Notes from my visit to a builder of four-axis palletising robots. They need the last segment of the arm: the wrist that hangs from the arm's tip, carries the gripper and turns it with its own servo motor. They want 800 a year.

**Load and motion**
- Payload is 250 kg, its centre on the tool axis 300 mm below the tool face, swung sideways at up to 1 g.
- The tool turns at 300 degrees/s, 300 degrees each way from zero, against a lasting 205 N m. It must hold that load when power is cut.
- The robot counts motor turns, so a fitter must be able to find zero by eye.

**What it fits**
- The robot keeps the tool face level through a rod parallel to the arm. With the tool face down, the arm's pivot is 247 mm above it and 260 mm behind the tool axis. The rod's pivot is 529 mm above it and 96 mm in front.
- The arm swings from 20 degrees above level to 120 degrees below.
- The pivot shafts are 68 mm, 280 mm over their outer ends, and the arm's tip takes 162 mm between them.
- The rod runs beside the arm, 152 mm from its middle. Its bearing has a 35 mm bore and an M30 x 1.5 nut.
- The tool side follows ISO 9409-1-160-11-M12. Gripper hoses run past the unit and need fastening points.
- The cabinet supplies 400 V three-phase, 2.2 kW continuous, and 24 V that the stop circuit cuts. It reads a resolver. Two cables arrive, each with an M20 gland.

**Limits**
- At most 650 mm along the tool axis, 520 mm from front to back and 360 mm across.
- At most 65 kg.
- IP67.

---

**What the levelling rod does to the unit**

The payload hangs 260 mm from the pivot, which gives 2,450 N x 0.26 m = 637 N m at rest. Swung at 1 g, its centre lies 247 + 300 = 547 mm below the pivot and adds 2,450 x 0.547 = 1,340 N m. The rod has to hold the sum. The two pivots are 454 mm apart, but with the arm raised 20 degrees the rod passes only 143 mm from the arm's pivot. So 1,977 / 0.143 = 13.8 kN comes from the payload alone. I size for 16 kN, to leave a share for the unit's own mass.

The rod also runs 152 mm off the middle. With the eyes' centres 221 mm apart, the near eye takes 16 x 262 / 221 = 19 kN from it. On a 68 mm bore 59 mm long that is about 5 MPa, against a yield of at least 220 MPa for ductile iron, so the eyes are comfortable. The lever up to the rod is the hard part.

**Where the motor goes**

I can put the motor in line above the reducer, or beside it with a belt. The reducer is 190 mm across and the motor 128 mm square. In front, a motor beside the reducer ends 223 mm from the axis. The eyes end 310 mm behind it, so the unit becomes 533 mm deep against 520 allowed. Toward the arm there are only about 112 mm between reducer and eye. Away from the rod, the width becomes 223 + 180 = 403 mm against 360. In line, everything stays inside the outline that the pivots already demand. The motor ends 304 mm above the tool face, and the lever rises past it with 17 mm between them.

**Gearing and motor**

300 degrees/s is 50 rpm. A motor at 4,550 rpm therefore wants 91 to 1. A two-stage planetary gear can do that, but it puts the torque on a few teeth at a time. I buy a cycloidal reducer, which spreads the torque over many of its 30 ring pins and brings its main bearings with it. Its spur stage is 18 to 54 teeth, and 1 + 30 x 54 / 18 = 91.

- **Torque:** 205 N m needs 205 / (91 x 0.8) = 2.8 N m from the motor. The motor gives 5.5 N m lasting, or 400 N m at the flange, and the reducer is rated at 412. The 16 N m peak would give 1,165 N m, so the controller limits it to 1,000.
- **Tilting:** the swung payload acts 376 mm below the middle of the main bearings, 2,450 x 0.376 = 921 N m against 1,666 allowed.
- **Holding:** a spring-applied 10 N m brake holds 910 N m at the flange. It closes when the 24 V goes.

A complete bought motor would save me several pieces. I build around a frameless stator and rotor instead, because I can then press the pinion into the shaft itself, seal the shaft against gear oil, and bring the cables out on the side away from the lever. The shaft runs in a located 6205 at the front and a floating 6203 at the rear, preloaded by a wave washer. Magnets, brake and resolver are keyed to it in one line.

**One casting from eye to rod**

The fork, the drive seat and the lever could be welded from plate. The weld would then lie at the root of the lever's front rim, which is the most stressed place. I estimate about 175 MPa there at 16 kN, still to be measured with strain gauges. That is close to the yield of common cast aluminium too. So the housing is one sand casting in ductile iron, with the rim sweeping into the motor's deck in a 22 mm radius. Its life isn't shown yet: the swinging payload takes the rod from 13.8 kN one way to 4.9 kN the other. Before release I must name the iron's grade and work out the root for fatigue; if it falls short, the 17 mm front rim must grow. The lever is a web, about 17 mm at its thinnest, between thicker rims.

Sand casting suits 800 a year and lets me core out the arms and bridge, leaving side walls of 12 mm. It asks for 2 degrees of draft outside, and for a hollow that narrows toward the lever so that its core leaves the box. The eyes are honed in line. The reducer and motor seats are ground in one holding, within 0.02 mm, because the pinion's mesh depends on them.

The rod pin is 42CrMo4, pressed into the lever. At the foot of its 35 mm seat, 16,000 N x 12.25 mm gives 47 MPa. Even tripled for the sharp corner, that is well under the 400 MPa or so that quenched and tempered 42CrMo4 endures in reversed bending.

**The joint that carries the gripper**

The tool flange is C45 steel, turned. Six M14 screws of class 12.9 at 205 N m give about 73 kN each. On a 76 mm circle with dry faces that passes 6 x 73 x 0.15 x 38 = 2,500 N m, against 10 x 91 / 0.8 = 1,140 N m when the brake stops a turning flange. The faces must be degreased. Twelve M8 hold the reducer to the housing.

**The other pieces**

Both motor shields and the rear cover are gravity die castings in A356, machined where they seat, seal or take screws. The motor frame is a bored length of 6063 extrusion, with fluted corners that let the mounting screws pass. Shaft and pinion are turned, and the pinion is hobbed and case-hardened. The zero plate, connector bracket and gland cover start on the laser, and gaskets are die cut.

**Keeping oil in and water out**

Lip seals close the motor shaft and the reducer's output. A guard ring and the flange's skirt form a greased labyrinth ahead of the output seal. O-rings close the round joints, and flat gaskets in recesses close both motor covers, which still seat on metal.

The gearbox takes about 0.25 litre. The fill way slopes outward from a point half way up the spur gears, so overflow sets the level. The drain is in the flange, the lowest place in service. With the flange down, the oil stands below the motor's opening, so a motor can be changed without draining.

**Cables and zero**

The robot's cables enter through a gland cover that stays on them, since their plugs pass the window behind it. They meet two panel connectors under the rear cover. Inside, the motor leads pass a 20 x 8 mm slot in the rear shield and are held by a clip.

One motor turn is 360 / 91 = 4 degrees of flange, so the eye only has to be right within 2 degrees. A line on the flange's rim faces a notch in the zero plate.

**Order of assembly**

The rod pin goes in first, chilled. Reducer and screws follow, then the guard ring, which covers those screws, then the flange. The motor is built aside, with its resolver turned to the electrical zero before it is clamped. Its spigot enters the housing 1 mm before the teeth meet. Last come four M8, oil, plugs and the zero plate.

**Check against the brief**

- Payload 250 kg: met by calculation at the pin and eyes, and for tilting at the main bearings. Tilting together with the 2,450 N pull is to be worked out with the reducer's supplier; that and the lever's root are to be tested.
- 205 N m lasting: met, 400 N m at lower speeds; at full speed the supply and the reducer's life allow less, the reducer about 287 N m if its 412 holds at the usual 15 rpm. At 205 N m and full speed the gear turns 0.27 kW into heat, so the closed unit's temperature is to be tested.
- 300 degrees/s: met, with no reserve. The time to reach it with the heaviest loads is to be tested.
- 300 degrees each way: met. There is no hard stop, so only the controller protects the hoses. This stays open: the buyer must say whether that is enough, or a stop has to be added between housing and flange. It must be a trailing one, since 600 degrees of travel is more than a full turn.
- Holding without power: met, 910 N m against 205. An emergency stop on the brake alone can put 1,140 N m into the reducer, above the 1,000 N m peak, so how often it may happen is to be agreed with the reducer's supplier.
- Zero by eye: met, but line and notch are 44 mm apart, so the fitter should lay a straightedge between them.
- Pivots, rod, tool pattern and glands: met as given.
- Arm's swing: the rod keeps at least 143 mm of leverage over the whole range. Clearance in the fork is to be tested with the robot's own arm. The gap is drawn at exactly 162 mm, without play or casting tolerance, so the buyer must first give the width of the arm's tip itself. If that leaves no room for both, the gap must be widened.
- Hoses: met, with M8 pads on the lever and an M6 pad under the arm.
- Supply: met. 205 N m at full speed is 1.07 kW, or 1.34 kW at the motor, of 2.2 kW supplied. The full 5.5 N m at 4,550 rpm would be 2.6 kW, so at top speed the supply limits lasting torque to 4.6 N m, less the motor's losses.
- Size: met, about 580 x 457 x 320 mm of 650 x 520 x 360.
- Mass: met at 57 kg of 65, to be confirmed on the scale.
- IP67: to be tested.

design.py (build123d, millimetres) builds the pieces and their assembly, and ends with product, the parts list, where each made piece names the folder of its shop programs. Its other words: bodies: what moves as one, the first standing still; joins: how the copies of a body hold; joints: a tree, each at 0 in the pose drawn; after: joints that move first; couples: gears, screws, belts and cables; order: each copy with the way it comes from, and how far; show: about six seconds of the product at work; stands: false if it is held, hung or bolted down; mounted: what a wall, door or bench holds; along: threaded on before the wire is fixed; planet: wheels on a carrier; part_of: the larger machine; yearly: how many are made in a year; spec: the ratings, loads, sizes and flows of such a product; drives: what moves each axis; tools: tool points with their payload; unit: two parts of one bought reducer or screw; harnesses: wires and cables with their ends, holds and runs, cut to length; tolerances: datums, sizes and fits that matter, by piece. Part 1 of 3:

FILE: design.py
"""Tilt housing of a four-axis palletizing robot: casting, servo motor, cycloidal reducer and tool flange."""
import functools
import math

from build123d import *


def polar(r, angle, centre=(0, 0)):
    return (centre[0] + r * math.cos(math.radians(angle)), centre[1] + r * math.sin(math.radians(angle)))


def circle_of(d, count, start=0):
    return [polar(d / 2, start + 360 * k / count) for k in range(count)]


# ---- Axes. In the housing the tool face is x = 0 and the flange axis is x; the fork axis runs along z.
FORK = (-247, 260)
ROD = (-529, -96)
AXIS_HEIGHT = 180

# ---- Housing. Outlines hold at the parting, z = 0, and narrow by the draft toward both sides.
DRAFT = 2
EDGE_R, BLEND_R = 6, 4
EYE_BORE, EYE_BOSS, EYE_D, EYE_OUT, EYE_TAPER = 68, (FORK[0] - 1.5, FORK[1]), 82, 140, 15
EYE_SCREW_Z, EYE_SCREW_ANGLE, EYE_SPOT_R, EYE_SPOT_D, EYE_SPOT, EYE_TAP = 118, 170, 45, 12, 8, 15  # M8 lock screw of the arm's pivot shaft
ARM_END, ARM_R, ARM_TOP_ANGLE, ARM_UNDER_ANGLE = (FORK[0] - 3, FORK[1]), 53, 30.5, 32  # the eye is thicker on top, where its lock screw sits
ARM_IN, THROAT, THROAT_R = 81, 138, 66  # the gap between the arms: half width, depth from the eye, radius
FLANK = [(-70, 94), (130, 118), (320, 124)]  # (y, z) on the crowned outer face of each side plate
WALL, CORE_DRAFT = 12, 1  # the hollow narrows toward the lever, so that its core leaves the box
BAY_FROM, BAY_HALF = 188, 90  # the motor's bay: from the eye along the arm, and half its width
POCKET_FROM, POCKET_R = 82, 33  # the round end of the cored hollow in the arms
UNDERSIDE, NOSE_Y, LUG_X, LUG_Y = -90, -60, -56, (-43, 10)
LEVER_LUG_X = -48  # a second lug guards the reducer on the lever's side
SEAT_R, SEAT_X, DECK_X, DECK_EDGE_R, DECK_BLEND_R = 97, -88, -122, 9, 18
LEVER_R, LEVER_IN, LEVER_OUT, LEVER_FRONT_ANGLE, LEVER_REAR_ANGLE = 55, ARM_IN, 117, 12.3, 31
LEVER_EASE_R = 18  # of its front outer edge
RIM_FALL = [(130, LEVER_IN), (490, 96)]  # (distance from the eye, -z): the rims sink into the web toward the tip
WEB_DEPTHS = [(-540, 12.5), (-110, 16)]  # (x, depth) of the web under the arm's inner face
BACK_WEB = [(-435, 5), (-300, 1), (-190, -15)]  # the same on the lever's outer face
FRONT_RIM, REAR_RIM = 17, 24
BACK_RIM = 28  # the front rim on the lever's outer face
RIB_Y = (50, 62)  # a rib across the web under the motor
ROOT_R, ROOT_W, ROOT_SINK = 22, 13, 0.2  # the front rim's blend into the deck: radius, width, and how far it runs out under both faces
SEAT_FOOT = (53, -102)  # where the drum's flare meets the lever
ROD_BOSS_D, ROD_BOSS_Z, ROD_BLEND_R = 96, 124, 3
ROD_HUB_D, ROD_HUB_Z, ROD_SEAT_D, ROD_SEAT_DEPTH = 84, 136, 50, 36
ROD_LOCK_DEPTH, ROD_LOCK_R, ROD_LOCK_SPOT_D, ROD_LOCK_SPOT, ROD_LOCK_TAP = 17, 36, 6.5, 18, 15  # an M6 set screw enters a groove of the pin
PAD_D, PAD_Z = 25, -87
OVAL_PAD = [(-493, -96), (-493, -66)]
ROUND_PADS = [(-454, -66), (-394, -66), (-340, 21), (-287, 21)]
PAD_TAP, PAD_DRILL = 10, 12  # depths
PAD_THROUGH = LEVER_OUT + PAD_Z + 4  # the round pads are tapped through, for the screws of the fixture
CLAMP_PAD_X, CLAMP_PAD = -81, [(86, 90), (106, 90)]  # under the arm, for the hose bracket: (y, z) of two M6
FILL_PORT, FILL_FACE = (-108, 30), 103
FILL_WAY_X, FILL_WAY_D, FILL_SLOPE, FILL_DEPTH = FILL_PORT[0] + 0.7, 7, 7, 49  # it falls outward from the oil level, half way up the spur gears
PLUG_D, PLUG_PITCH, PLUG_RING, PORT_SPOT_D, PORT_TAP, PORT_DRILL = 12, 1.5, 1.5, 22, 14, 17
PLATE_TILT, PLATE_R, PLATE_X, PLATE_SIZE, PLATE_T = 10, 102, -79, (25, 38), 1
PLATE_SCREWS, PLATE_NOTCH = [(8, -10), (8, 10)], 5
PLATE_POCKET, PLATE_POCKET_R, PLATE_POCKET_AT = (44, 56), 3.5, (8, -8)  # open toward the flange and the front

# ---- Stations along the flange axis, from the tool face toward the motor. Round pieces are drawn about z with these heights.
CASE_D, CASE_SPIGOT, CASE_PCD, CASE_SCREWS = 190, 156, 175, 12
CASE_FROM, CASE_FLANGE_FROM, CASE_SEAT, CASE_TO = 43, 64, -SEAT_X, 101
CASE_BORE_TO, CASE_RELIEF, CHAMBER_D, CHAMBER_TO = 102, (157, 2.5), 131, 117  # the wheel runs out in the relief
CORD, GROOVE_W, GROOVE_DEPTH = 2, 2.8, 1.5  # all O-rings and their grooves
LUG_CLEAR_D, MOTOR_PAD_D, MOTOR_PAD_FOOT, MOTOR_PAD_R = 192, 168, -69, 40  # the pad stops short of the lever
CASE_TAP, CASE_DRILL = 18.5, 22
MOTOR_SEAT, MOTOR_SPIGOT, MOTOR_PCD, MOTOR_W, MOTOR_CORNER_D = 124, 110, 145, 128, 166  # servo flange 130: spigot 110, four M8 on 145
MOTOR_TAP, MOTOR_DRILL = 14, 17

# ---- Tool flange, ISO 9409-1-160-11-M12
FLANGE_POSE, FLANGE_ZERO = -3, 15  # its turn as drawn, and at the zero mark, where the pin hole lies in the arm's plane
FLANGE_D, FLANGE_RIM, FLANGE_SKIRT_D, FLANGE_CONE_TO, FLANGE_TO = 200, 22, 180, 34, 45
TOOL_PILOT_D, TOOL_PILOT_DEPTH, TOOL_PCD, TOOL_TAP, TOOL_DRILL, TOOL_PIN_D, TOOL_PIN_DEPTH = 100, 8, 160, 18, 23, 12, 14
TOOL_PIN, *TOOL_HOLES = circle_of(TOOL_PCD, 12, -FLANGE_ZERO)
RIM_HOLES, RIM_HOLE_Z, RIM_TAP, RIM_DRILL = (60, 150, 240, 330), 13, 12, 15  # four radial M8; a screw protects the last, which takes the calibration tool
DRAIN_Z, DRAIN_FACE, DRAIN_D, DRAIN_DEPTH, SUMP_D, SUMP_FROM, SUMP_RING_D = 24, 86, 8, 75, 26, 18, 32  # oil way
FLANGE_RELIEF_D, FLANGE_RELIEF_FROM, FLANGE_HEAD_Z, FLANGE_HEAD_D = 168, 39, 22.5, 22.5
FLANGE_M, FLANGE_PCD, CARRIER_TAP, CARRIER_DRILL = 14, 76, 23, 26
FLANGE_SCREWS = circle_of(FLANGE_PCD, 3, 11) + circle_of(FLANGE_PCD, 3, 49)  # in pairs between the crankshafts
JACK_HOLES = circle_of(84, 3, 75)  # M8, to push the flange off its spigot
FLANGE_DOWEL, DOWEL_D, DOWEL_L, DOWEL_PRESS, DOWEL_DEPTH, DOWEL_SLOT = (0, -50), 8, 20, 0.01, 11, (8.05, 10)
MARK_AT, MARK_W, MARK_DEPTH = polar(FLANGE_D / 2, 90 - PLATE_TILT - FLANGE_ZERO), 1.5, 0.8  # at zero this line on the rim faces the plate's notch
GUARD_D, GUARD_FROM, GUARD_TO, GUARD_SKIRT_D, GUARD_LIP_D, GUARD_LIP = 189, 46, 55, 164, 148, 2
GUARD_SCREWS, GUARD_SCREW_Z, GUARD_TAP_R = (155, 245), (GUARD_FROM + GUARD_TO) / 2, 86.5  # two M4 set screws

# ---- Rod pin: pressed end, collar, seat of the rod's bearing, M30 x 1.5 for a self-locking nut
PIN_PRESS, PIN_COLLAR_D, PIN_COLLAR, PIN_SHOULDER_D, PIN_SHOULDER = 0.09, 58, 2.5, 44, 3.5
PIN_SEAT_D, PIN_SEAT_TO, PIN_THREAD, PIN_PITCH, PIN_RELIEF = 35, 28, 30, 1.5, 3
PIN_GROOVE_D, PIN_GROOVE = ROD_SEAT_D - 4, (-ROD_LOCK_DEPTH - 3.3, -ROD_LOCK_DEPTH + 3.3)
PIN_LENGTH = AXIS_HEIGHT - ROD_HUB_Z

# ---- Reducer: a spur stage and a cycloidal stage
MODULE, PINION_TEETH, GEAR_TEETH, BACKLASH = 1, 18, 54, 0.05
RING_PINS, RING_PCD, RING_PIN_D, THROW, LOBE_PLAY = 30, 134, 7, 1.5, 0.04
RATIO = 1 + RING_PINS * GEAR_TEETH / PINION_TEETH  # 91: 4550 rpm at 300 degrees a second
CARRIER_FACE, CARRIER_D, CARRIER_TO, SPIGOT_PLAY = 33, 124, 105, 0.02
MAIN_BORE, MAIN_OD, MAIN_W, MAIN_BALL, MAIN_BALLS = 115, 145, 13, 8, 36
CRANK_R = MODULE * (PINION_TEETH + GEAR_TEETH) / 2
CRANKS = circle_of(2 * CRANK_R, 3, 90)
POSTS, POST_SCREWS, POST_DOWELS, POST_D, POST_HEAD_Z = circle_of(80, 3, 30), circle_of(89, 3, 30), circle_of(66, 3, 30), 27, 96
JOURNAL_D, CUP_D, CUP_W, TAPER_W = 15, 35, 10, 11.75  # taper roller bearing 30202
ECCENTRIC_D, ROLLER_D, ROLLERS = 22, 4, 15
DISC_PITCH, DISC_PLAY = (CASE_SEAT - CASE_FLANGE_FROM) / 2, 0.2
GEAR_FROM, GEAR_TO, SPLINE_D, CRANK_TO = 106, 113, 12, 115.5
PINION_FROM, PINION_TO, PINION_SHANK_D, PINION_SHANK, PINION_SEAT, PINION_PRESS = GEAR_FROM, 114.5, 14, 16.5, 17.5, 0.04  # the press fit ends short of the bearing

# ---- Motor, outside
FRAME_FROM, FRAME_TO, REAR_LUG_TO, REAR_TO, COVER_TO = 141, 247, 252, 280, 304
FLAT, FLUTE, REAR_FLAT, REAR_FLUTE = 38, 49, 27, 50  # half the width of a side, and where the corner flute begins
BOX_HALF, BOX_TOP, BOX_R, DIE_DRAFT = 35, 93, 7, 1.5
FRAME_SCREWS = [(x * 56, y * 32) for x, y in ((1, 1), (-1, 1), (-1, -1), (1, -1))]
COVER_SCREWS = [(x * 28.5, y * 55) for x, y in ((1, 1), (-1, 1), (-1, -1), (1, -1))]
COVER_HEAD_Z, COVER_WALL, NOTCH_R, FRONT_HEAD_Z, FRONT_HEAD_D, PRY_DEPTH = 296, 4, 5.5, 135, 10, 4
GASKET_T, GASKET_W, RECESS_DEPTH, RECESS_W = 2, 3.5, 1.6, 3.8  # both covers seat on metal beside their gaskets
GLAND_Y, GLAND_T, GLAND_H, GLAND_THREAD, GLAND_PITCH, GLAND_WINDOW, GLAND_GASKET_W, GLAND_RECESS_W = 78, 6, 28.5, 20, 1.5, (46.5, 20.5), 2.5, 2.75  # cable entry
GLANDS, GLAND_SCREWS = [[(-x, GLAND_Y), (x, GLAND_Y)] for x in (13, 30)]
GLAND_RECESS = [side + 2 * GLAND_RECESS_W for side in GLAND_WINDOW]
LABEL_Z, LABEL_SIZE, LABEL_T = 193, (50, 32), 0.2

# ---- Motor, inside
SPIGOT_FROM, SPIGOT_BORE, SHIELD_FROM, REGISTER, FRAME_BORE = 114.5, 98, 117.5, 3, 106  # the spigot centres the motor before the pinion meets the gears
SEAL_D, SEAL_W, SEAL_TO, SEAL_STOP, SHIELD_BORE = 40, 7, 125, 2, 36
SEAL_TRACK_D = 24.9  # inside the seal's 25 h11; the bearing slips over it
FRONT_BEARING, FRONT_BEARING_Z, FRONT_HUB_D, FRONT_HUB_TO, FRONT_POCKET_D, FRONT_WEB_TO = (25, 52, 15), 133, 63, 154, 100, 130  # 6205
REAR_BEARING, REAR_BEARING_Z, WAVE_HIGH, WAVE_PRESS, REAR_SHOULDER_D = (17, 40, 12), FRAME_TO - REGISTER, 1.9, 0.3, 32  # 6203
STATOR_D, STATOR_BORE, STACK_FROM, STACK_TO, WINDING, WINDING_D, AIR_GAP, SLOTS, POLES = 110, 64, 157, 202, 10, (70, 100), 0.7, 12, 8  # the end windings keep 3 from earthed metal
MAGNET_SEAT_D, COLLAR_D, BRAKE_SEAT_D, BRAKE_HUB_FROM, RESOLVER_SEAT_D, SHAFT_TO, END_WASHER = 32, 36, 20, 226, 12, 278.5, (5.3, 15, 2)
STATOR_SHRINK = 0.18  # the frame lets go of 0.09 at 90 C
STATOR_PIN, STATOR_PIN_Z, STATOR_PIN_HOLE, STATOR_GROOVE = (4, 12), 172, 3.98, (5, 3.5)  # a pin under the label guides a groove along the stack
FRAME_RING_D, CENTRE_D, PINION_MOUTH_D = 113, 6, 15.5
KEY, SMALL_KEY = (6, 14, 3.5, 2.8), (3, 10, 1.8, 1.4)  # DIN 6885 A: width, length, depth in the shaft and in the hub
# (key, seat, height). The keys lie in one line, which clocks the resolver to the magnets.
MAGNET_KEY, BRAKE_KEY, RESOLVER_KEY = KEYS = [(KEY, MAGNET_SEAT_D, 180), (KEY, BRAKE_SEAT_D, 235), (SMALL_KEY, RESOLVER_SEAT_D, 271)]
BRAKE_D, BRAKE_L, BRAKE_SCREWS, BRAKE_HEAD_D, BRAKE_HEAD_DEPTH = 86, 28, circle_of(74, 3, 60), 8, 5
ROOM_R, ROOM_HALF, ROOM_TOP, ROOM_FLOOR, WINDOW_TO, REAR_HUB_D = 52, 20, 86, 258, 261, 72
RESOLVER_D, RESOLVER_FROM, RESOLVER_TO, RESOLVER_COIL_D, RESOLVER_COIL, COIL_ROOM_D, RESOLVER_PROUD = 52, 266, 276, 44, 3, 46, 1  # size 21
HUB_PCD, CLAMP_D, CLAMP_T, CLAMP_HEEL = 63, 15, 2, 3
CLAMP_ANGLES, BRACKET_ANGLES, P_CLIP_ANGLE = (30, 150, 270), (65, 115), 310
HUB_SCREWS = [polar(HUB_PCD / 2, angle) for angle in (*CLAMP_ANGLES, *BRACKET_ANGLES, P_CLIP_ANGLE)]
BRACKET_T, BRACKET_FROM, TAB_Y, TAB_W, TAB_TO = 1.5, 22, 39, 38, 298
P_CLIP_D, P_CLIP_W, P_CLIP_T, P_CLIP_REACH, P_CLIP_WASHER = 5, 10, 1.2, 10.5, (4.3, 9, 0.8)
CONNECTOR_Z, POWER_X, POWER_SIZE, SIGNAL_X, SIGNAL_SIZE = 289, 6, (18, 9.6), -11.5, (6.9, 9.9)
CONNECTOR_BACK, PANEL_PLAY = 12, 0.2
LEAD_R, LEAD_SLOT, PHASE_ANGLE, THERMISTOR_ANGLE, BRAKE_ANGLE = 47, (20, 8), 278, 269, 258
LEAD_WAY = (0, -LEAD_R)
EARTH, EARTH_TAIL, EARTH_SPOT_D, EARTH_Z, LOCK_WASHER = polar(44, 205), polar(44, 221), 10, ROOM_FLOOR - 1, (4.3, 8, 0.9)  # a bare, milled seat for the earth lug
M5_TAP, M5_DRILL, M4_TAP, M4_DRILL = 12, 15, 9, 11
CLIP_GROOVES = {12: 1.1, 25: 1.3}
SHAFT_CLIPS = {12: (11.5, 1, 1.8, 3.3), 25: (23.9, 1.2, 3, 4.4)}  # DIN 471: groove, thickness, width, lug
BORE_CLIP, BORE_GROOVE_W = (55, 2, 4.7, 6.7), 2.15  # DIN 472 for 52

LEAD, SMALL_LEAD = 0.5, 0.3  # lead-in chamfers of bores and spigots
REAMING, REAMER_ROOM = 0.25, 2
TAP_DRILL = {4: 3.3, 5: 4.2, 6: 5, 8: 6.8, 12: 10.2, 14: 12}
PITCH = {4: 0.7, 5: 0.8, 6: 1, 8: 1.25, 12: 1.75, 14: 2}
CLEAR = {4: 4.5, 5: 5.5, 8: 9, 14: 15}
LOW = (Align.CENTER, Align.CENTER, Align.MIN)
HIGH = (Align.CENTER, Align.CENTER, Align.MAX)
DRIVE = Plane(origin=(0, 0, 0), x_dir=(0, -1, 0), z_dir=(-1, 0, 0))  # the frame of the round pieces, in the housing
PLATE_SEAT = Rot(PLATE_TILT, 0, 0) * Pos(PLATE_X, 0, PLATE_R)
FILL_WAY = Pos(FILL_WAY_X, FILL_PORT[1], FILL_FACE) * Rot(0, FILL_SLOPE, 0)


def tangent(centre, r, normal):
    """The line that touches a circle where its radius points along the angle normal: (normal, distance from the origin)."""
    n = polar(1, normal)
    return (normal, centre[0] * n[0] + centre[1] * n[1] + r)


def meet(a, b):
    (ax, ay), (bx, by) = polar(1, a[0]), polar(1, b[0])
    return ((a[1] * by - b[1] * ay) / (ax * by - ay * bx), (b[1] * ax - a[1] * bx) / (ax * by - ay * bx))


def outline(points, plane=Plane.XY):
    """A face through corners (x, y), rounded corners (x, y, radius) and arcs (centre, radius, from angle, to angle)."""
    with BuildSketch(plane, mode=Mode.PRIVATE) as flat:
        ends = [(polar(p[1], p[2], p[0]), polar(p[1], p[3], p[0])) if len(p) == 4 else (p[:2], p[:2]) for p in points]
        with BuildLine():
            for p, (start, end), (following, _) in zip(points, ends, ends[1:] + ends[:1]):
                if len(p) == 4:
                    ThreePointArc(start, polar(p[1], (p[2] + p[3]) / 2, p[0]), end)
                if math.dist(end, following) > 1e-6:
                    Line(end, following)
        make_face()
        for p in points:
            if len(p) == 3:
                fillet(flat.vertices().sort_by_distance((p[0], p[1], 0))[0], p[2])
    face = flat.sketch.face()
    return face if face.normal_at().dot(plane.z_dir) > 0 else -face


def turned(points, plane=Plane.XY):
    """A profile of (radius, height) revolved about the plane's z."""
    with BuildPart(mode=Mode.PRIVATE) as body:
        revolve(outline(points, Plane(plane.origin, plane.x_dir, -plane.y_dir)), Axis(plane.origin, plane.z_dir))
    return body.part


def creases(shape):
    """The edges at which two faces meet at an angle."""
    sides = {}
    for face in shape.faces():
        for edge in face.edges():
            sides.setdefault(edge, []).append(face)
    return ShapeList(e for e, f in sides.items() if len(f) == 2 and e.length > 0.01 and f[0].normal_at(e @ 0.5).get_angle(f[1].normal_at(e @ 0.5)) > 6)


def seam(shape, tool):
    """The creases that a body left where it was added to the shape or cut from it."""
    skin, own = tool.shell(), creases(tool)
    box = tool.bounding_box()
    near = [e for e in creases(shape) if all(a - 0.1 < v < b + 0.1 for a, v, b in zip(box.min, e @ 0.5, box.max))]
    return ShapeList(e for e in near if skin.distance_to(e @ 0.5) < 0.01 and all(o.distance_to(e @ 0.5) > 0.01 for o in own))


# ---------------------------------------------------------------- housing
TOP_NORMAL, FRONT_NORMAL, REAR_NORMAL = 180 + ARM_TOP_ANGLE, 270 + LEVER_FRONT_ANGLE, 90 + LEVER_REAR_ANGLE
ARM_TOP, ARM_UNDER = tangent(ARM_END, ARM_R, TOP_NORMAL), tangent(ARM_END, ARM_R, ARM_UNDER_ANGLE)
LEVER_FRONT, LEVER_REAR = tangent(ROD, LEVER_R, FRONT_NORMAL), tangent(ROD, LEVER_R, REAR_NORMAL)
ARM_BACK = [(UNDERSIDE, LUG_Y[1], 8), (*meet(ARM_UNDER, (0, UNDERSIDE)), 50), (ARM_END, ARM_R, ARM_UNDER_ANGLE, TOP_NORMAL)]
ALONG_ARM = Plane(origin=(*FORK, 0), x_dir=(*polar(1, ARM_TOP_ANGLE - 90), 0), z_dir=(*polar(1, TOP_NORMAL), 0))  # x from the eye toward the drive, y upright
ACROSS_ARM = Plane(origin=(*FORK, 0), x_dir=ALONG_ARM.z_dir, z_dir=-ALONG_ARM.x_dir)  # x from the eye toward the lever's tip
FRONT_EDGE = Plane(origin=(*polar(LEVER_R - 3.3, FRONT_NORMAL, ROD), -LEVER_OUT - 0.2), x_dir=(*polar(1, FRONT_NORMAL), 0), z_dir=(*polar(1, FRONT_NORMAL - 90), 0))


def between_flanks(inset=0):
    with BuildPart(mode=Mode.PRIVATE) as room:
        with BuildSketch(Plane.YZ):
            with BuildLine():
                upper, lower = [ThreePointArc(*[(y, side * (z - inset)) for y, z in FLANK]) for side in (1, -1)]
                Line(upper @ 0, lower @ 0)
                Line(upper @ 1, lower @ 1)
            make_face()
        extrude(amount=-400)
    return room.part


def eye_boss():
    return boss([EYE_BOSS], EYE_D, Plane.XY.offset(EYE_OUT), 22, 1.5, EYE_TAPER)


@functools.cache
def fork_half():
    """One side plate with its half of the bridge, from the parting outward."""
    plan = [*ARM_BACK, (*meet(ARM_TOP, (90, NOSE_Y)), 17), (UNDERSIDE, LUG_Y[0], 14), (LUG_X, LUG_Y[0], 12), (LUG_X, LUG_Y[1], 12)]
    with BuildPart(mode=Mode.PRIVATE) as half:
        extrude(outline(plan), EYE_OUT)
        draft(half.faces().filter_by(lambda f: abs(f.normal_at().Z) < 0.5), Plane.XY, DRAFT)
        add(between_flanks(), mode=Mode.INTERSECT)
        extrude(outline([(-80, -ARM_IN), (THROAT, -ARM_IN, THROAT_R), (THROAT, ARM_IN, THROAT_R), (-80, ARM_IN)], ALONG_ARM), 100, both=True, mode=Mode.SUBTRACT)
        fillet(creases(half.part).filter_by(lambda e: (e @ 0.5).Z > 0.1), EDGE_R)
        add(eye_boss())
        fillet(seam(half.part, eye_boss()), BLEND_R)
    return half.part


def web_hollow(floor, side):
    """The hollow between the lever's rims; side 1 faces the motor."""
    start, end = floor[0][0] + 10, floor[-1][0] - 13
    front, rear = tangent(ROD, LEVER_R - (FRONT_RIM if side > 0 else BACK_RIM), FRONT_NORMAL), tangent(ROD, LEVER_R - REAR_RIM, REAR_NORMAL - 2)
    face = -LEVER_IN if side > 0 else -LEVER_OUT
    plan = [(*meet(front, (0, start)), 16), (*meet(front, (0, end)), 16)]
    if side > 0:
        bridge = tangent(ARM_END, ARM_R + EDGE_R, TOP_NORMAL)
        plan += [(end, RIB_Y[0], 16), (*meet(bridge, (90, RIB_Y[0])), 16), (*meet(rear, bridge), 16)]
    else:
        plan += [(*meet(rear, (0, end)), 16)]
    with BuildPart(mode=Mode.PRIVATE) as hollow:
        extrude(outline([*plan, (*meet(rear, (0, start)), 16)], Plane.XY.offset(face - 30)), 60)
        draft(hollow.faces().filter_by(lambda f: abs(f.normal_at().Z) < 0.5), Plane.XY.offset(face), -side * 15)
        with BuildSketch(Plane.XZ.offset(-300)):
            with BuildLine():
                points = [(x, face - side * depth) for x, depth in floor]
                ThreePointArc(*points) if len(points) == 3 else Line(*points)
                Polyline(points[-1], (points[-1][0], face + side * 28), (points[0][0], face + side * 28), points[0])
            make_face()
        extrude(amount=600, mode=Mode.INTERSECT)
        fillet(creases(hollow.part).filter_by(lambda e: side * ((e @ 0.5).Z - face) < 20), 5 if side > 0 else 10)
    return hollow.part


@functools.cache
def lever():
    """The lever and the side plate that it grows from."""
    plan = [*ARM_BACK, (*meet(ARM_TOP, LEVER_REAR), 25), (ROD, LEVER_R, REAR_NORMAL, FRONT_NORMAL), (*meet(LEVER_FRONT, (0, LEVER_LUG_X)), 12), (LEVER_LUG_X, LUG_Y[1], 12)]
    with BuildPart(mode=Mode.PRIVATE) as plate:
        extrude(outline(plan), -EYE_OUT)
        draft(plate.faces().filter_by(lambda f: abs(f.normal_at().Z) < 0.5), Plane.XY, -DRAFT)
        with BuildSketch(Plane.YZ) as across:
            with BuildLine():
                flank = ThreePointArc(*[(y, -z) for y, z in FLANK])
                Polyline(flank @ 1, (FLANK[2][0], -LEVER_IN), (FLANK[0][0], -LEVER_IN), flank @ 0)
            make_face()
            with Locations((0, -LEVER_IN)):
                Rectangle(400, LEVER_OUT - LEVER_IN, align=(Align.CENTER, Align.MAX))
            fillet(across.vertices().sort_by_distance((116, -LEVER_OUT, 0))[0], 500)
        extrude(amount=-700, mode=Mode.INTERSECT)
        (near, high), (far, low) = RIM_FALL
        extrude(outline([(near - 25, 0), (near - 25, -high), (near, -high, 500), (far, -low), (far, 0)], ACROSS_ARM), 500, both=True, mode=Mode.SUBTRACT)
        fillet(creases(plate.part), EDGE_R)
        for floor, side in ((WEB_DEPTHS, 1), (BACK_WEB, -1)):
            add(web := web_hollow(floor, side), mode=Mode.SUBTRACT)
            fillet(seam(plate.part, web), BLEND_R)
        extrude(outline([(0, 0, LEVER_EASE_R), (0, 30), (5, 30), (5, -5), (-30, -5), (-30, 0)], FRONT_EDGE), 600, both=True, mode=Mode.SUBTRACT)
        pads = [boss(centres, PAD_D, Plane.XY.offset(PAD_Z), 12, 2) for centres in (OVAL_PAD, *([p] for p in ROUND_PADS))]
        rod = [boss([ROD], ROD_BOSS_D, Plane.XY.offset(ROD_BOSS_Z), 20, 2), boss([ROD], ROD_HUB_D, Plane.XY.offset(ROD_HUB_Z), 14, 1.5)]
        eye, *rod = [mirror(b, Plane.XY, mode=Mode.PRIVATE) for b in (eye_boss(), *rod)]
        for bodies, blend in (([*pads, eye], BLEND_R), (rod, ROD_BLEND_R)):
            for body in bodies:
                add(body)
                fillet(seam(plate.part, body), blend)
    return plate.part


def bay():
    """The room for the motor between the side plates."""
    with BuildPart(mode=Mode.PRIVATE) as room:
        extrude(outline([(BAY_FROM, -EYE_OUT), (400, -EYE_OUT), (400, BAY_HALF), (BAY_FROM, BAY_HALF, EDGE_R)], ALONG_ARM.offset(-120)), 220)
        split(bisect_by=Plane.YZ.offset(DECK_X), keep=Keep.BOTTOM)
        fillet(room.edges().group_by(Axis.Z)[-1].sort_by(Axis.X)[-1], BLEND_R)
    return room.part


def hollow():
    """The cored hollow of the arms and the bridge, open to the gap and to the motor's bay."""
    end = polar(POCKET_FROM, (ARM_TOP_ANGLE + ARM_UNDER_ANGLE) / 2 - 90, FORK)
    top, under = tangent(end, POCKET_R, TOP_NORMAL - 2), tangent(end, POCKET_R, ARM_UNDER_ANGLE + 4)
    plan = [(end, POCKET_R, ARM_UNDER_ANGLE + 4, TOP_NORMAL - 2), (*meet(top, (90, RIB_Y[1])), 12), (UNDERSIDE - WALL - 2, RIB_Y[1], 12), (*meet(under, (0, UNDERSIDE - WALL - 2)), 38)]
    with BuildPart(mode=Mode.PRIVATE) as room:
        extrude(outline(plan, Plane.XY.offset(-EYE_OUT)), 2 * EYE_OUT)
        draft(room.faces().filter_by(lambda f: abs(f.normal_at().Z) < 0.5), Plane.XY, -CORE_DRAFT)
        add(between_flanks(WALL), mode=Mode.INTERSECT)
        fillet(creases(room.part), 10)
    return room.part


def drive_seat():
    """The drum between reducer and motor. It flares out to the lever's front rim and sweeps up into it."""
    y, z = SEAT_FOOT
    touch = math.degrees(math.atan2(z, y) + math.acos(SEAT_R / math.hypot(y, z)))
    rim = tangent(ROD, LEVER_R - FRONT_RIM + BLEND_R, FRONT_NORMAL)
    with BuildPart(mode=Mode.PRIVATE) as drum:
        extrude(outline([((0, 0), SEAT_R, touch, 180 - touch), (-y, z), (y, z)], Plane.YZ.offset(SEAT_X)), -60)
        extrude(outline([(DECK_X, 120), (-200, 120), (-200, -LEVER_IN - 0.5), (DECK_X, -LEVER_IN - 0.5, DECK_BLEND_R)], Plane.XZ.offset(-120)), 240, mode=Mode.SUBTRACT)
        fillet(creases(drum.part).filter_by(lambda e: SEAT_X - 59 < (e @ 0.5).X < DECK_X + 1 and (e @ 0.5).Z > z + 1), DECK_EDGE_R)
        extrude(outline([((0, 0), SEAT_R + 1, -90, 0), (120, 0), (120, -120), (0, -120)], Plane.YZ), -200, mode=Mode.SUBTRACT)
        extrude(outline([meet(rim, (0, DECK_X)), (DECK_X, 120), (-200, 120), meet(rim, (0, -200))]), -120, mode=Mode.SUBTRACT)
    return drum.part


def lever_root():
    """The lever's front rim sweeps up into the deck with its whole rounded section."""
    x, z, reach = DECK_X + ROOT_SINK, -LEVER_IN - ROOT_SINK, ROOT_R + EDGE_R
    inner, outer = [tangent(ROD, LEVER_R - FRONT_RIM + across, FRONT_NORMAL) for across in (0, ROOT_W)]
    heel, toe = (0, x + DECK_EDGE_R), (0, x - reach)
    with BuildPart(mode=Mode.PRIVATE) as root:
        extrude(outline([meet(inner, heel), meet(inner, toe), meet(outer, toe), meet(outer, heel)], Plane.XY.offset(z - WALL)), WALL + reach)
        draft(root.faces().filter_by(lambda f: abs(f.normal_at().Y) > 0.5), Plane.XY.offset(z), DRAFT)
        extrude(outline([(x, 0), (-200, 0), (-200, z), (x, z, ROOT_R)], Plane.XZ), 120, mode=Mode.SUBTRACT)
        for side, r in ((0, EDGE_R), (-1, BLEND_R)):
            fillet(root.faces().filter_by(GeomType.PLANE).sort_by(lambda f: f.normal_at().Y)[side].edges().filter_by(GeomType.ELLIPSE), r)
    return root.part


def boss(centres, d, plane, depth, edge, taper=DRAFT):
    """A drafted round or oval boss whose top lies on the plane."""
    (ax, ay), (bx, by) = centres[0], centres[-1]
    with BuildPart(mode=Mode.PRIVATE) as pad:
        with BuildSketch(plane):
            with Locations(((ax + bx) / 2, (ay + by) / 2)):
                if len(centres) > 1:
                    SlotCenterToCenter(math.dist(*centres), d, rotation=math.degrees(math.atan2(by - ay, bx - ax)))
                else:
                    Circle(d / 2)
        extrude(amount=-depth)
        draft(pad.faces().filter_by(lambda f: abs(f.normal_at().dot(plane.z_dir)) < 0.5), plane, taper)
        if edge:
            fillet(pad.faces().sort_by(Axis(plane.origin, plane.z_dir))[-1].edges(), edge)
    return pad.part


def stub(d, base, top, at=(0, 0)):
    """A drafted round that rises from the height base and is d across at the height top."""
    foot = d / 2 + abs(top - base) * math.tan(math.radians(DRAFT))
    return turned([(0, base), (foot, base), (d / 2, top), (0, top)], Plane((*at, 0)))


def drilled(d, depth, tap=0, tap_depth=0):
    """A drilled hole with its point, down from z = 0; a thread is plain, at its major diameter."""
    tip = [(d / 2, -depth), (0, -depth - d / 2 * math.tan(math.radians(20))), (0, 0)]
    return turned([(tap / 2, 0), (tap / 2, -tap_depth), (d / 2, -tap_depth), *tip] if tap else [(d / 2, 0), *tip])


def tapped(m, tap_depth, depth):
    return drilled(TAP_DRILL[m], depth, m, tap_depth)


def set_screw_hole(m, tap_depth, spot_d, spot_depth):
    """A thread down from z = 0, under a wider drilled hole."""
    return turned([(0, spot_depth), (spot_d / 2, spot_depth), (spot_d / 2, 0), (m / 2, 0.3 * (m - spot_d)), (m / 2, -tap_depth), (0, -tap_depth)])


def oil_port():
    """Spot face and M12 x 1.5 for a DIN 908 plug."""
    with BuildPart(mode=Mode.PRIVATE) as port:
        Cylinder(PORT_SPOT_D / 2, 20, align=LOW)
        add(drilled(PLUG_D - PLUG_PITCH, PORT_DRILL, PLUG_D, PORT_TAP))
    return port.part


def motor_pad():
    with BuildSketch(DRIVE.offset(MOTOR_SEAT), mode=Mode.PRIVATE) as pad:
        Circle(MOTOR_PAD_D / 2)
        with Locations((0, MOTOR_PAD_FOOT)):
            Rectangle(MOTOR_PAD_D, MOTOR_PAD_D, align=(Align.CENTER, Align.MAX), mode=Mode.SUBTRACT)
        fillet(pad.vertices().group_by(Axis.Y)[0], MOTOR_PAD_R)
    return pad.sketch


def eye_screw_seat(side):
    return Plane(origin=(*polar(EYE_SPOT_R, EYE_SCREW_ANGLE, FORK), side * EYE_SCREW_Z), z_dir=(*polar(1, EYE_SCREW_ANGLE), 0))


def rod_lock(r):
    return Plane(origin=(*polar(r, REAR_NORMAL, ROD), ROD_LOCK_DEPTH - ROD_HUB_Z), z_dir=(*polar(1, REAR_NORMAL), 0)).location


@functools.cache
def housing_skin():
    """The casting's shape, before bores and holes."""
    with BuildPart(mode=Mode.PRIVATE) as casting:
        add(fork_half())
        mirror(about=Plane.XY)
        split(bisect_by=Plane.XY.offset(-ARM_IN - EDGE_R - 1), keep=Keep.TOP)
        add(room := bay(), mode=Mode.SUBTRACT)
        fillet(seam(casting.part, room).filter_by(lambda e: (e @ 0.5).Z > -ARM_IN), BLEND_R)
        add(lever())
        add(pad := boss(CLAMP_PAD, PAD_D, Plane.YZ.offset(CLAMP_PAD_X), 30, 2))
        fillet(seam(casting.part, pad), 2.5)
        add(room := hollow(), mode=Mode.SUBTRACT)
        fillet(seam(casting.part, room), 3)
        fillet(creases(casting.part).filter_by(lambda e: abs((e @ 0.5).Z + ARM_IN) < 0.01).sort_by(SortBy.LENGTH)[-1], EDGE_R)
        add(drum := drive_seat())
        fillet(seam(casting.part, drum).filter_by(lambda e: DECK_X + 0.1 < (e @ 0.5).X < SEAT_X - 1 and (e @ 0.5).Y < 0 < (e @ 0.5).Z), 2 * BLEND_R)
        add(lever_root())
        extrude(motor_pad(), -6)
    return casting.part


def make_tilt_housing():
    ring, spigot, relief, relief_from = CASE_SPIGOT / 2, MOTOR_SPIGOT / 2, CASE_RELIEF[0] / 2, CASE_BORE_TO - CASE_RELIEF[1]
    bore = [(0, 40), (LUG_CLEAR_D / 2, 40), (LUG_CLEAR_D / 2, CASE_SEAT), (ring + GROOVE_W, CASE_SEAT), (ring + GROOVE_W, CASE_SEAT + GROOVE_DEPTH),
            (ring + LEAD, CASE_SEAT + GROOVE_DEPTH), (ring, CASE_SEAT + GROOVE_DEPTH + LEAD), (ring, relief_from), (relief, relief_from), (relief, CASE_BORE_TO),
            (CHAMBER_D / 2, CASE_BORE_TO), (CHAMBER_D / 2, CHAMBER_TO),
            (spigot, CHAMBER_TO), (spigot, MOTOR_SEAT - GROOVE_DEPTH), (spigot + GROOVE_W, MOTOR_SEAT - GROOVE_DEPTH), (spigot + GROOVE_W, MOTOR_SEAT + 1), (0, MOTOR_SEAT + 1)]
    eye, seat = EYE_BORE / 2, ROD_SEAT_D / 2
    with BuildPart() as housing:
        add(housing_skin())
        add(turned(bore, DRIVE), mode=Mode.SUBTRACT)
        with Locations(FORK):
            add(turned([(0, -EYE_OUT), (eye + LEAD, -EYE_OUT), (eye, LEAD - EYE_OUT), (eye, EYE_OUT - LEAD), (eye + LEAD, EYE_OUT), (0, EYE_OUT)]), mode=Mode.SUBTRACT)
        with Locations((*ROD, -ROD_HUB_Z)):
            add(turned([(0, 0), (seat + 2 * LEAD, 0), (seat, 2 * LEAD), (seat, ROD_SEAT_DEPTH), (0, ROD_SEAT_DEPTH)]), mode=Mode.SUBTRACT)
        with Locations(eye_screw_seat(1), eye_screw_seat(-1)):
            add(set_screw_hole(8, EYE_TAP, EYE_SPOT_D, EYE_SPOT), mode=Mode.SUBTRACT)
        with Locations(rod_lock(ROD_LOCK_R)):
            add(set_screw_hole(6, ROD_LOCK_TAP, ROD_LOCK_SPOT_D, ROD_LOCK_SPOT), mode=Mode.SUBTRACT)
        with Locations((0, 0, PAD_Z)):
            with Locations(*OVAL_PAD):
                add(tapped(8, PAD_TAP, PAD_DRILL), mode=Mode.SUBTRACT)
            with Locations(*ROUND_PADS):
                Hole(4, PAD_THROUGH)
        with Locations(Plane.YZ.offset(CLAMP_PAD_X)), Locations(*CLAMP_PAD):
            add(tapped(6, PAD_TAP, PAD_DRILL), mode=Mode.SUBTRACT)
        with Locations(Plane.YZ.offset(SEAT_X)), PolarLocations(CASE_PCD / 2, CASE_SCREWS):
            add(tapped(8, CASE_TAP, CASE_DRILL), mode=Mode.SUBTRACT)
        with Locations(DRIVE.offset(MOTOR_SEAT)), PolarLocations(MOTOR_PCD / 2, 4, 45):
            add(tapped(8, MOTOR_TAP, MOTOR_DRILL), mode=Mode.SUBTRACT)
        with Locations((*FILL_PORT, FILL_FACE)):
            add(oil_port(), mode=Mode.SUBTRACT)
        with Locations(FILL_WAY):
            add(drilled(FILL_WAY_D, FILL_DEPTH), mode=Mode.SUBTRACT)
        with BuildSketch(Plane(PLATE_SEAT)):
            with Locations(PLATE_POCKET_AT):
                RectangleRounded(*PLATE_POCKET, PLATE_POCKET_R)
        extrude(amount=10, mode=Mode.SUBTRACT)
        with Locations(PLATE_SEAT), Locations(*PLATE_SCREWS):
            Cylinder(2, 10, align=HIGH, mode=Mode.SUBTRACT)
    return housing.part


# ---------------------------------------------------------------- flange, pin and plates
def ring(bore, d, low, high, edge=0):
    """A plain ring, its edges chamfered."""
    a, b = bore / 2, d / 2
    if not edge:
        return turned([(a, low), (b, low), (b, high), (a, high)])
    return turned([(a, low + edge), (a + edge, low), (b - edge, low), (b, low + edge), (b, high - edge), (b - edge, high), (a + edge, high), (a, high - edge)])


def facing_tool(points, z):
    """Places at height z whose own z points toward the tool face."""
    return [Pos(x, y, z) * Rot(180, 0, 0) for x, y in points]


def radial(r, angle, z):
    return Plane(origin=(*polar(r, angle), z), x_dir=(0, 0, 1), z_dir=(*polar(1, angle), 0)).location


FLANGE_OUTSIDE = [(FLANGE_D / 2 - 1, 0), (FLANGE_D / 2, 1), (FLANGE_D / 2, FLANGE_RIM), (FLANGE_SKIRT_D / 2, FLANGE_CONE_TO), (FLANGE_SKIRT_D / 2, FLANGE_TO - 1), (FLANGE_SKIRT_D / 2 - 1, FLANGE_TO)]
FLANGE_BACK = [(FLANGE_RELIEF_D / 2 + LEAD, FLANGE_TO), (FLANGE_RELIEF_D / 2, FLANGE_TO - LEAD), (FLANGE_RELIEF_D / 2, FLANGE_RELIEF_FROM), (CARRIER_D / 2 + LEAD, FLANGE_RELIEF_FROM),
               (CARRIER_D / 2, FLANGE_RELIEF_FROM - LEAD), (CARRIER_D / 2, CARRIER_FACE), (SUMP_RING_D / 2 + CORD, CARRIER_FACE), (SUMP_RING_D / 2 + CORD, CARRIER_FACE - GROOVE_DEPTH),
               (SUMP_D / 2, CARRIER_FACE - GROOVE_DEPTH), (SUMP_D / 2, SUMP_FROM), (0, SUMP_FROM)]
FLANGE_FRONT = [(TOOL_PILOT_D / 2 + 1, 0), (TOOL_PILOT_D / 2, 1), (TOOL_PILOT_D / 2, TOOL_PILOT_DEPTH), (0, TOOL_PILOT_DEPTH)]


def reamed(d, depth):
    return drilled(d - REAMING, depth + REAMER_ROOM, d, depth)


def make_tool_flange():
    with BuildPart() as flange:
        add(turned(FLANGE_OUTSIDE + FLANGE_BACK + FLANGE_FRONT[::-1]))
        with Locations(*facing_tool(TOOL_HOLES, 0)):
            add(tapped(12, TOOL_TAP, TOOL_DRILL), mode=Mode.SUBTRACT)
        with Locations(*facing_tool([TOOL_PIN], 0)):
            add(reamed(TOOL_PIN_D, TOOL_PIN_DEPTH), mode=Mode.SUBTRACT)
        with Locations(*facing_tool(FLANGE_SCREWS, TOOL_PILOT_DEPTH)):
            CounterBoreHole(CLEAR[FLANGE_M] / 2, FLANGE_HEAD_D / 2, FLANGE_HEAD_Z - TOOL_PILOT_DEPTH)
        with Locations(*facing_tool(JACK_HOLES, TOOL_PILOT_DEPTH)):
            Hole(4)
        with BuildSketch(Plane.XY.offset(CARRIER_FACE)), Locations(FLANGE_DOWEL):
            SlotOverall(*DOWEL_SLOT[::-1], rotation=90)  # the spigot centres, the dowel only clocks
        extrude(amount=-DOWEL_DEPTH, mode=Mode.SUBTRACT)
        with Locations(*[radial(FLANGE_D / 2, a, RIM_HOLE_Z) for a in RIM_HOLES]):
            add(tapped(8, RIM_TAP, RIM_DRILL), mode=Mode.SUBTRACT)
        with Locations(radial(DRAIN_FACE, 90, DRAIN_Z)):
            add([oil_port(), drilled(DRAIN_D, DRAIN_DEPTH)], mode=Mode.SUBTRACT)
        with Locations(MARK_AT):
            Box(MARK_W, 2 * MARK_DEPTH, FLANGE_CONE_TO, align=LOW, mode=Mode.SUBTRACT)
    return flange.part


GUARD_OUTSIDE = [(GUARD_SKIRT_D / 2 - LEAD, CASE_FROM - GUARD_LIP), (GUARD_SKIRT_D / 2, CASE_FROM - GUARD_LIP + LEAD), (GUARD_SKIRT_D / 2, GUARD_FROM), (GUARD_D / 2 - 1, GUARD_FROM),
                 (GUARD_D / 2, GUARD_FROM + 1), (GUARD_D / 2, GUARD_TO - 1), (GUARD_D / 2 - 1, GUARD_TO)]
GUARD_BORE = CASE_SPIGOT / 2
GUARD_INSIDE = [(GUARD_BORE + LEAD, GUARD_TO), (GUARD_BORE, GUARD_TO - LEAD), (GUARD_BORE, CASE_FROM), (GUARD_LIP_D / 2, CASE_FROM), (GUARD_LIP_D / 2, CASE_FROM - GUARD_LIP)]


def make_guard_ring():
    """With the flange's skirt it forms a labyrinth, packed with grease, ahead of the output seal."""
    with BuildPart() as guard:
        add(turned(GUARD_OUTSIDE + GUARD_INSIDE))
        with Locations(*[radial(GUARD_TAP_R, a, GUARD_SCREW_Z) for a in GUARD_SCREWS]):
            add(set_screw_hole(4, M4_TAP, CLEAR[4], GUARD_D / 2 - GUARD_TAP_R + 1), mode=Mode.SUBTRACT)
    return guard.part


PIN_R = (ROD_SEAT_D + PIN_PRESS) / 2
PIN_ROOT = PIN_THREAD / 2 - 1.15
PIN_PROFILE = [(PIN_R - LEAD, LEAD - ROD_SEAT_DEPTH), (PIN_R, 2 - ROD_SEAT_DEPTH), (PIN_R, 0), (PIN_COLLAR_D / 2, 0), (PIN_COLLAR_D / 2, PIN_COLLAR),
               (PIN_SHOULDER_D / 2, PIN_COLLAR), (PIN_SHOULDER_D / 2, PIN_SHOULDER), (PIN_SEAT_D / 2, PIN_SHOULDER),
               (PIN_SEAT_D / 2, PIN_SEAT_TO - 1), (PIN_SEAT_D / 2 - 1, PIN_SEAT_TO), (PIN_THREAD / 2, PIN_SEAT_TO), (PIN_THREAD / 2, PIN_LENGTH - 1.2), (PIN_THREAD / 2 - 1.2, PIN_LENGTH)]


def solid_of(profile):
    return turned([(0, profile[0][1]), *profile, (0, profile[-1][1])])


def make_rod_pin():
    with BuildPart() as pin:
        add(solid_of(PIN_PROFILE))
        add([ring(2 * PIN_ROOT, PIN_COLLAR_D, PIN_SEAT_TO, PIN_SEAT_TO + PIN_RELIEF), ring(PIN_GROOVE_D, PIN_COLLAR_D, *PIN_GROOVE)], mode=Mode.SUBTRACT)
    return pin.part


def make_zero_plate():
    with BuildPart() as plate:
        with BuildSketch():
            RectangleRounded(*PLATE_SIZE, 2)
            with Locations(*PLATE_SCREWS):
                Circle(CLEAR[4] / 2, mode=Mode.SUBTRACT)
            with Locations((PLATE_SIZE[0] / 2, 0)):
                Rectangle(2 * PLATE_NOTCH, MARK_W, mode=Mode.SUBTRACT)
        extrude(amount=PLATE_T)
    return plate.part


# ---------------------------------------------------------------- reducer, one bought unit
def gear_face(teeth):
    """Involute teeth of 20 degrees; one is centred on +x."""
    pitch_r = MODULE * teeth / 2
    base, root, tip = pitch_r * math.cos(math.radians(20)), pitch_r - 1.25 * MODULE, pitch_r + MODULE

    def half(r):
        roll = [math.acos(min(base / v, 1)) for v in (pitch_r, r)]
        return math.degrees((math.pi * MODULE / 2 - BACKLASH) / (2 * pitch_r) + math.tan(roll[0]) - roll[0] - math.tan(roll[1]) + roll[1])

    start = max(base, root)
    radii = [start + (tip - start) * k / 4 for k in range(5)]
    with BuildSketch(mode=Mode.PRIVATE) as face:
        with BuildLine():
            for k in range(teeth):
                a = 360 * k / teeth
                for side in (-1, 1):
                    Spline(*[polar(r, a + side * half(r)) for r in radii])
                    if root < base:
                        Line(polar(root, a + side * half(root)), polar(base, a + side * half(base)))
                ThreePointArc(polar(tip, a - half(tip)), polar(tip, a), polar(tip, a + half(tip)))
                ThreePointArc(polar(root, a + half(root)), polar(root, a + 180 / teeth), polar(root, a + 360 / teeth - half(root)))
        make_face()
    return face.sketch


def make_ring_case():
    with BuildPart() as case:
        add(ring(MAIN_OD, CASE_SPIGOT - SPIGOT_PLAY, CASE_FROM, CASE_TO, 0.8))
        add(ring(RING_PCD, CASE_D, CASE_FLANGE_FROM, CASE_SEAT))
        chamfer(case.edges().filter_by(GeomType.CIRCLE).group_by(SortBy.RADIUS)[-1], 1)
        with Locations((0, 0, CASE_FLANGE_FROM)):
            with PolarLocations(RING_PCD / 2, RING_PINS):
                Cylinder(RING_PIN_D / 2, 2 * DISC_PITCH, align=LOW, mode=Mode.SUBTRACT)
            with PolarLocations(CASE_PCD / 2, CASE_SCREWS):
                Hole(CLEAR[8] / 2)
    return case.part


def make_ring_pin():
    with BuildPart() as pin:
        Cylinder(RING_PIN_D / 2, 2 * (DISC_PITCH - DISC_PLAY), align=LOW)
    return pin.part


def make_lobed_disc():
    """The path of the pins as the disc sees it, drawn in by their radius: one lobe fewer than there are pins."""
    def lobe(t):
        path = Vector(polar(RING_PCD / 2, t)) - Vector(polar(THROW, RING_PINS * t))
        normal = (Vector(polar(RING_PCD / 2, t)) - Vector(polar(THROW * RING_PINS, RING_PINS * t))).normalized()
        return path - normal * (RING_PIN_D / 2 + LOBE_PLAY)

    lobes = RING_PINS - 1
    with BuildPart() as disc:
        with BuildSketch():
            with BuildLine():
                for k in range(lobes):
                    Spline(*[lobe(360 * (k + (1 - math.cos(math.pi * i / 24)) / 2) / lobes) for i in range(25)])
            make_face()
            Circle(SUMP_D / 2 + 1, mode=Mode.SUBTRACT)
            with Locations(*CRANKS):
                Circle(ECCENTRIC_D / 2 + ROLLER_D + 0.02, mode=Mode.SUBTRACT)
            with Locations(*POSTS):
                Circle(POST_D / 2 + THROW + 0.5, mode=Mode.SUBTRACT)
        extrude(amount=DISC_PITCH / 2 - DISC_PLAY, both=True)
    return disc.part


def make_carrier():
    cup = CASE_FLANGE_FROM - TAPER_W
    with BuildPart() as carrier:
        add(ring(SUMP_D, CARRIER_D - SPIGOT_PLAY, CARRIER_FACE, CASE_FLANGE_FROM - MAIN_W))
        chamfer(carrier.edges().group_by(Axis.Z)[0], 1)
        add(ring(SUMP_D, MAIN_BORE, CASE_FLANGE_FROM - MAIN_W, CASE_FLANGE_FROM))
        with Locations(*[(*p, CASE_FLANGE_FROM) for p in POSTS]):
            Cylinder(POST_D / 2, 2 * DISC_PITCH, align=LOW)
        with Locations(*[(*p, cup) for p in CRANKS]):
            Cylinder(CUP_D / 2, TAPER_W, align=LOW, mode=Mode.SUBTRACT)
            Cylinder(CUP_D / 2 - 3, 1, align=HIGH, mode=Mode.SUBTRACT)
        with Locations(*facing_tool(FLANGE_SCREWS, CARRIER_FACE)):
            add(tapped(FLANGE_M, CARRIER_TAP, CARRIER_DRILL), mode=Mode.SUBTRACT)
        with Locations((*FLANGE_DOWEL, CARRIER_FACE)):
            Cylinder((DOWEL_D - DOWEL_PRESS) / 2, DOWEL_L / 2, align=LOW, mode=Mode.SUBTRACT)
        with Locations((0, 0, CASE_SEAT)):
            with Locations(*POST_SCREWS):
                add(tapped(8, 15, 18), mode=Mode.SUBTRACT)
            with Locations(*POST_DOWELS):
                Cylinder(3, 8, align=HIGH, mode=Mode.SUBTRACT)
    return carrier.part


def make_carrier_plate():
    with BuildPart() as plate:
        add(ring(SUMP_D, MAIN_BORE, CASE_SEAT, CARRIER_TO))
        add(ring(SUMP_D, CARRIER_D, CASE_SEAT + MAIN_W, CARRIER_TO))
        with Locations((0, 0, CASE_SEAT)):
            with Locations(*CRANKS):
                Cylinder(CUP_D / 2, TAPER_W, align=LOW, mode=Mode.SUBTRACT)
                Hole(CUP_D / 2 - 3)
            with Locations(*POST_DOWELS):
                Cylinder(3, 9, align=LOW, mode=Mode.SUBTRACT)
        with Locations(*[(*p, CARRIER_TO) for p in POST_SCREWS]):
            CounterBoreHole(CLEAR[8] / 2, 7, CARRIER_TO - POST_HEAD_Z)
    return plate.part


def make_main_bearing(inner):
    """An angular-contact ring, its shoulder on the side of its thrust; the balls go with the inner ring."""
    pitch, ball = (MAIN_BORE + MAIN_OD) / 4, MAIN_BALL / 2
    with BuildPart() as race:
        if inner:
            add(turned([(MAIN_BORE / 2, 0), (pitch - 2, 0), (pitch - 2, MAIN_W / 2), (pitch - 3.5, MAIN_W / 2), (pitch - 3.5, MAIN_W), (MAIN_BORE / 2, MAIN_W)]))
        else:
            add(turned([(MAIN_OD / 2, 0), (MAIN_OD / 2, MAIN_W), (pitch + 2, MAIN_W), (pitch + 2, MAIN_W / 2), (pitch + 3.5, MAIN_W / 2), (pitch + 3.5, 0)]))
        with Locations((0, 0, MAIN_W / 2)):
            Torus(pitch, ball - 0.1 if inner else ball + 0.03, mode=Mode.SUBTRACT)
            if inner:
                with PolarLocations(pitch, MAIN_BALLS, 5):
                    Sphere(ball)
    return race.part


def spline_face():
    """Six straight splines."""
    with BuildSketch(mode=Mode.PRIVATE) as face:
        Circle(SPLINE_D / 2)
        with PolarLocations(SPLINE_D / 2, 6):
            Rectangle(1.6, 2.5, mode=Mode.SUBTRACT)
    return face.sketch


def clip_groove(d, z, way=1):
    """The groove of a shaft circlip that bears on a face at z."""
    return ring(SHAFT_CLIPS[d][0], d + 1, *sorted((z, z + way * CLIP_GROOVES[d])))

def make_crankshaft():
    with BuildPart() as crank:
        add(ring(0, JOURNAL_D, CASE_FLANGE_FROM - TAPER_W, GEAR_FROM))
        with Locations((THROW, 0, CASE_FLANGE_FROM), (-THROW, 0, CASE_FLANGE_FROM + DISC_PITCH)):
            Cylinder(ECCENTRIC_D / 2, DISC_PITCH, align=LOW)
        extrude(Pos(0, 0, GEAR_FROM) * spline_face(), CRANK_TO - GEAR_FROM)
        add(clip_groove(SPLINE_D, GEAR_TO), mode=Mode.SUBTRACT)
    return crank.part


def make_spur_gear():
    with BuildPart() as gear:
        extrude(gear_face(GEAR_TEETH), GEAR_TO - GEAR_FROM)
        extrude(spline_face(), GEAR_TO - GEAR_FROM, mode=Mode.SUBTRACT)
    return gear.part


def make_roller_cage():
    pitch = ECCENTRIC_D + ROLLER_D
    with BuildPart() as cage:
        with Locations((0, 0, 1.2)), PolarLocations(pitch / 2, ROLLERS):
            Cylinder(ROLLER_D / 2, DISC_PITCH - 2.4, align=LOW)
        for z in (0.2, DISC_PITCH - 1.2):
            add(ring(pitch - 2.5, pitch + 2.5, z, z + 1))
    return cage.part


TAPER_ANGLE, TAPER_LEAN, TAPER_APEX, TAPER_REACH, TAPER_ROLLERS = 13.1, 11.05, -58, 65.1, 14  # raceway and roller axis meet at the apex


def make_crank_bearing_cup():
    slope = math.tan(math.radians(TAPER_ANGLE))
    with BuildPart() as cup:
        add(turned([(0.04 - TAPER_APEX * slope, 0), (CUP_D / 2, 0, 0.6), (CUP_D / 2, CUP_W), (0.04 + (CUP_W - TAPER_APEX) * slope, CUP_W)]))
    return cup.part


def make_crank_bearing_cone():
    taper, slope = math.tan(math.radians(TAPER_ANGLE - TAPER_LEAN)), math.tan(math.radians(2 * TAPER_LEAN - TAPER_ANGLE))
    low, high, long = 2.2, 9.6, 7.5
    small, large = [(z - TAPER_APEX) * slope + 0.1 for z in (low, high)]
    with BuildPart() as cone:
        add(turned([(JOURNAL_D / 2, 0.75), (small + 0.6, 0.75), (small + 0.6, low), (small, low), (large, high), (large + 1.6, high), (large + 1.6, TAPER_W), (JOURNAL_D / 2, TAPER_W)]))
        with Locations(*[Rot(0, 0, 360 * (k + 0.5) / TAPER_ROLLERS) * Pos(0, 0, TAPER_APEX) * Rot(0, TAPER_LEAN, 0) * Pos(0, 0, TAPER_REACH) for k in range(TAPER_ROLLERS)]):
            Cone((TAPER_REACH - long / 2) * taper, (TAPER_REACH + long / 2) * taper, long)
    return cone.part


def make_lip_seal(d, outside, w):
    """DIN 3760 A, drawn free: lip and rim stand into shaft and bore. The air side lies on z = 0."""
    r, h = d / 2, (outside - d) / 2
    case = [(0.93, 0), (1.04, 0.1), (1.04, 0.9), (0.93, 1), (0.76, 1), (0.72, 0.95), (0.72, 0.28)]
    lip = [(0.3, 0.28), (0.25, 0.42), (0.3, 0.56), (0.4, 0.6), (0.4, 0.76), (0.36, 0.88), (0.3, 0.95), (0.23, 0.95), (-0.08, 0.72), (0.205, 0.28), (0.22, 0)]
    with BuildPart() as seal:
        add(turned([(r + a * h, b * w) for a, b in case] + [(r + a * w, b * w) for a, b in lip]))
    return seal.part


# ---------------------------------------------------------------- motor
PINION_R, SHANK_R = MODULE * (PINION_TEETH + 2) / 2, (PINION_SHANK_D + PINION_PRESS) / 2
PINION_PROFILE = [(PINION_R - 2 * MODULE, PINION_FROM), (PINION_R, PINION_FROM + 1), (PINION_R, PINION_TO), (SHANK_R, PINION_TO),  # the bevelled ends of the teeth lead into mesh
                  (SHANK_R, PINION_TO + PINION_SHANK - 1), (SHANK_R - SMALL_LEAD, PINION_TO + PINION_SHANK)]
PINION_TAP, PINION_RELIEF = 8, (13.2, 1.3)  # an oil pump on the M5 bore drives the pinion out again; the wheel runs out in the relief


def make_pinion():
    # The teeth stay as hobbed and hardened, with backlash for that; only the shank is ground
    with BuildPart() as pinion:
        add(solid_of(PINION_PROFILE))
        extrude(Pos(0, 0, PINION_FROM) * gear_face(PINION_TEETH), PINION_TO + PINION_SHANK - PINION_FROM, mode=Mode.INTERSECT)
        add(ring(PINION_RELIEF[0], 2 * PINION_R, PINION_TO, PINION_TO + PINION_RELIEF[1]), mode=Mode.SUBTRACT)
        with Locations(*facing_tool([(0, 0)], PINION_FROM)):
            add(tapped(5, PINION_TAP, PINION_TO + PINION_SHANK - PINION_FROM + 1), mode=Mode.SUBTRACT)
    return pinion.part


def symmetric(right):
    """An outline from its right half, which runs upward."""
    return right + [(-x, *rest) for x, *rest in right[::-1]]


HALF_W = MOTOR_W / 2
FRAME_CORNER = [(HALF_W, FLAT, 3), (FLUTE, FLAT, 4), (FLAT, FLUTE, 4), (FLAT, HALF_W, 3)]
REAR_CORNER = [(HALF_W, REAR_FLAT, 5), (REAR_FLUTE, REAR_FLAT, 5), (REAR_FLUTE, FLAT + FLUTE - REAR_FLUTE, 6), (FLAT, FLUTE, 4), (FLAT, HALF_W, 5)]
BOX_SIDE = [(BOX_HALF, FLAT + FLUTE - BOX_HALF, 4), (BOX_HALF, BOX_TOP, BOX_R)]


def motor_section(corner, box=False):
    return symmetric([(x, -y, r) for x, y, r in corner[::-1]] + (corner[:-2] + BOX_SIDE if box else corner))


def room_section(wider=0):
    """The connection room in rear shield and cover."""
    r, half, top = ROOM_R + wider, ROOM_HALF + wider, ROOM_TOP + wider
    neck = math.degrees(math.asin(half / r))
    with BuildSketch(mode=Mode.PRIVATE) as room:
        add(outline([((0, 0), r, 90 + neck, 450 - neck), (half, top, 6 + wider), (-half, top, 6 + wider)]))
        fillet(room.vertices().group_by(Axis.Y)[0], 6 - wider)
    return room.sketch.face()


def drafted(face, low, high, neutral, way=1):
    """A die-cast prism that has the face's size at the height neutral, and narrows along way."""
    with BuildPart(mode=Mode.PRIVATE) as prism:
        extrude(Pos(0, 0, low) * face, high - low, dir=(0, 0, 1))
        draft(prism.faces().filter_by(lambda f: abs(f.normal_at().Z) < 0.5), Plane.XY.offset(neutral), way * DIE_DRAFT)
    return prism.part
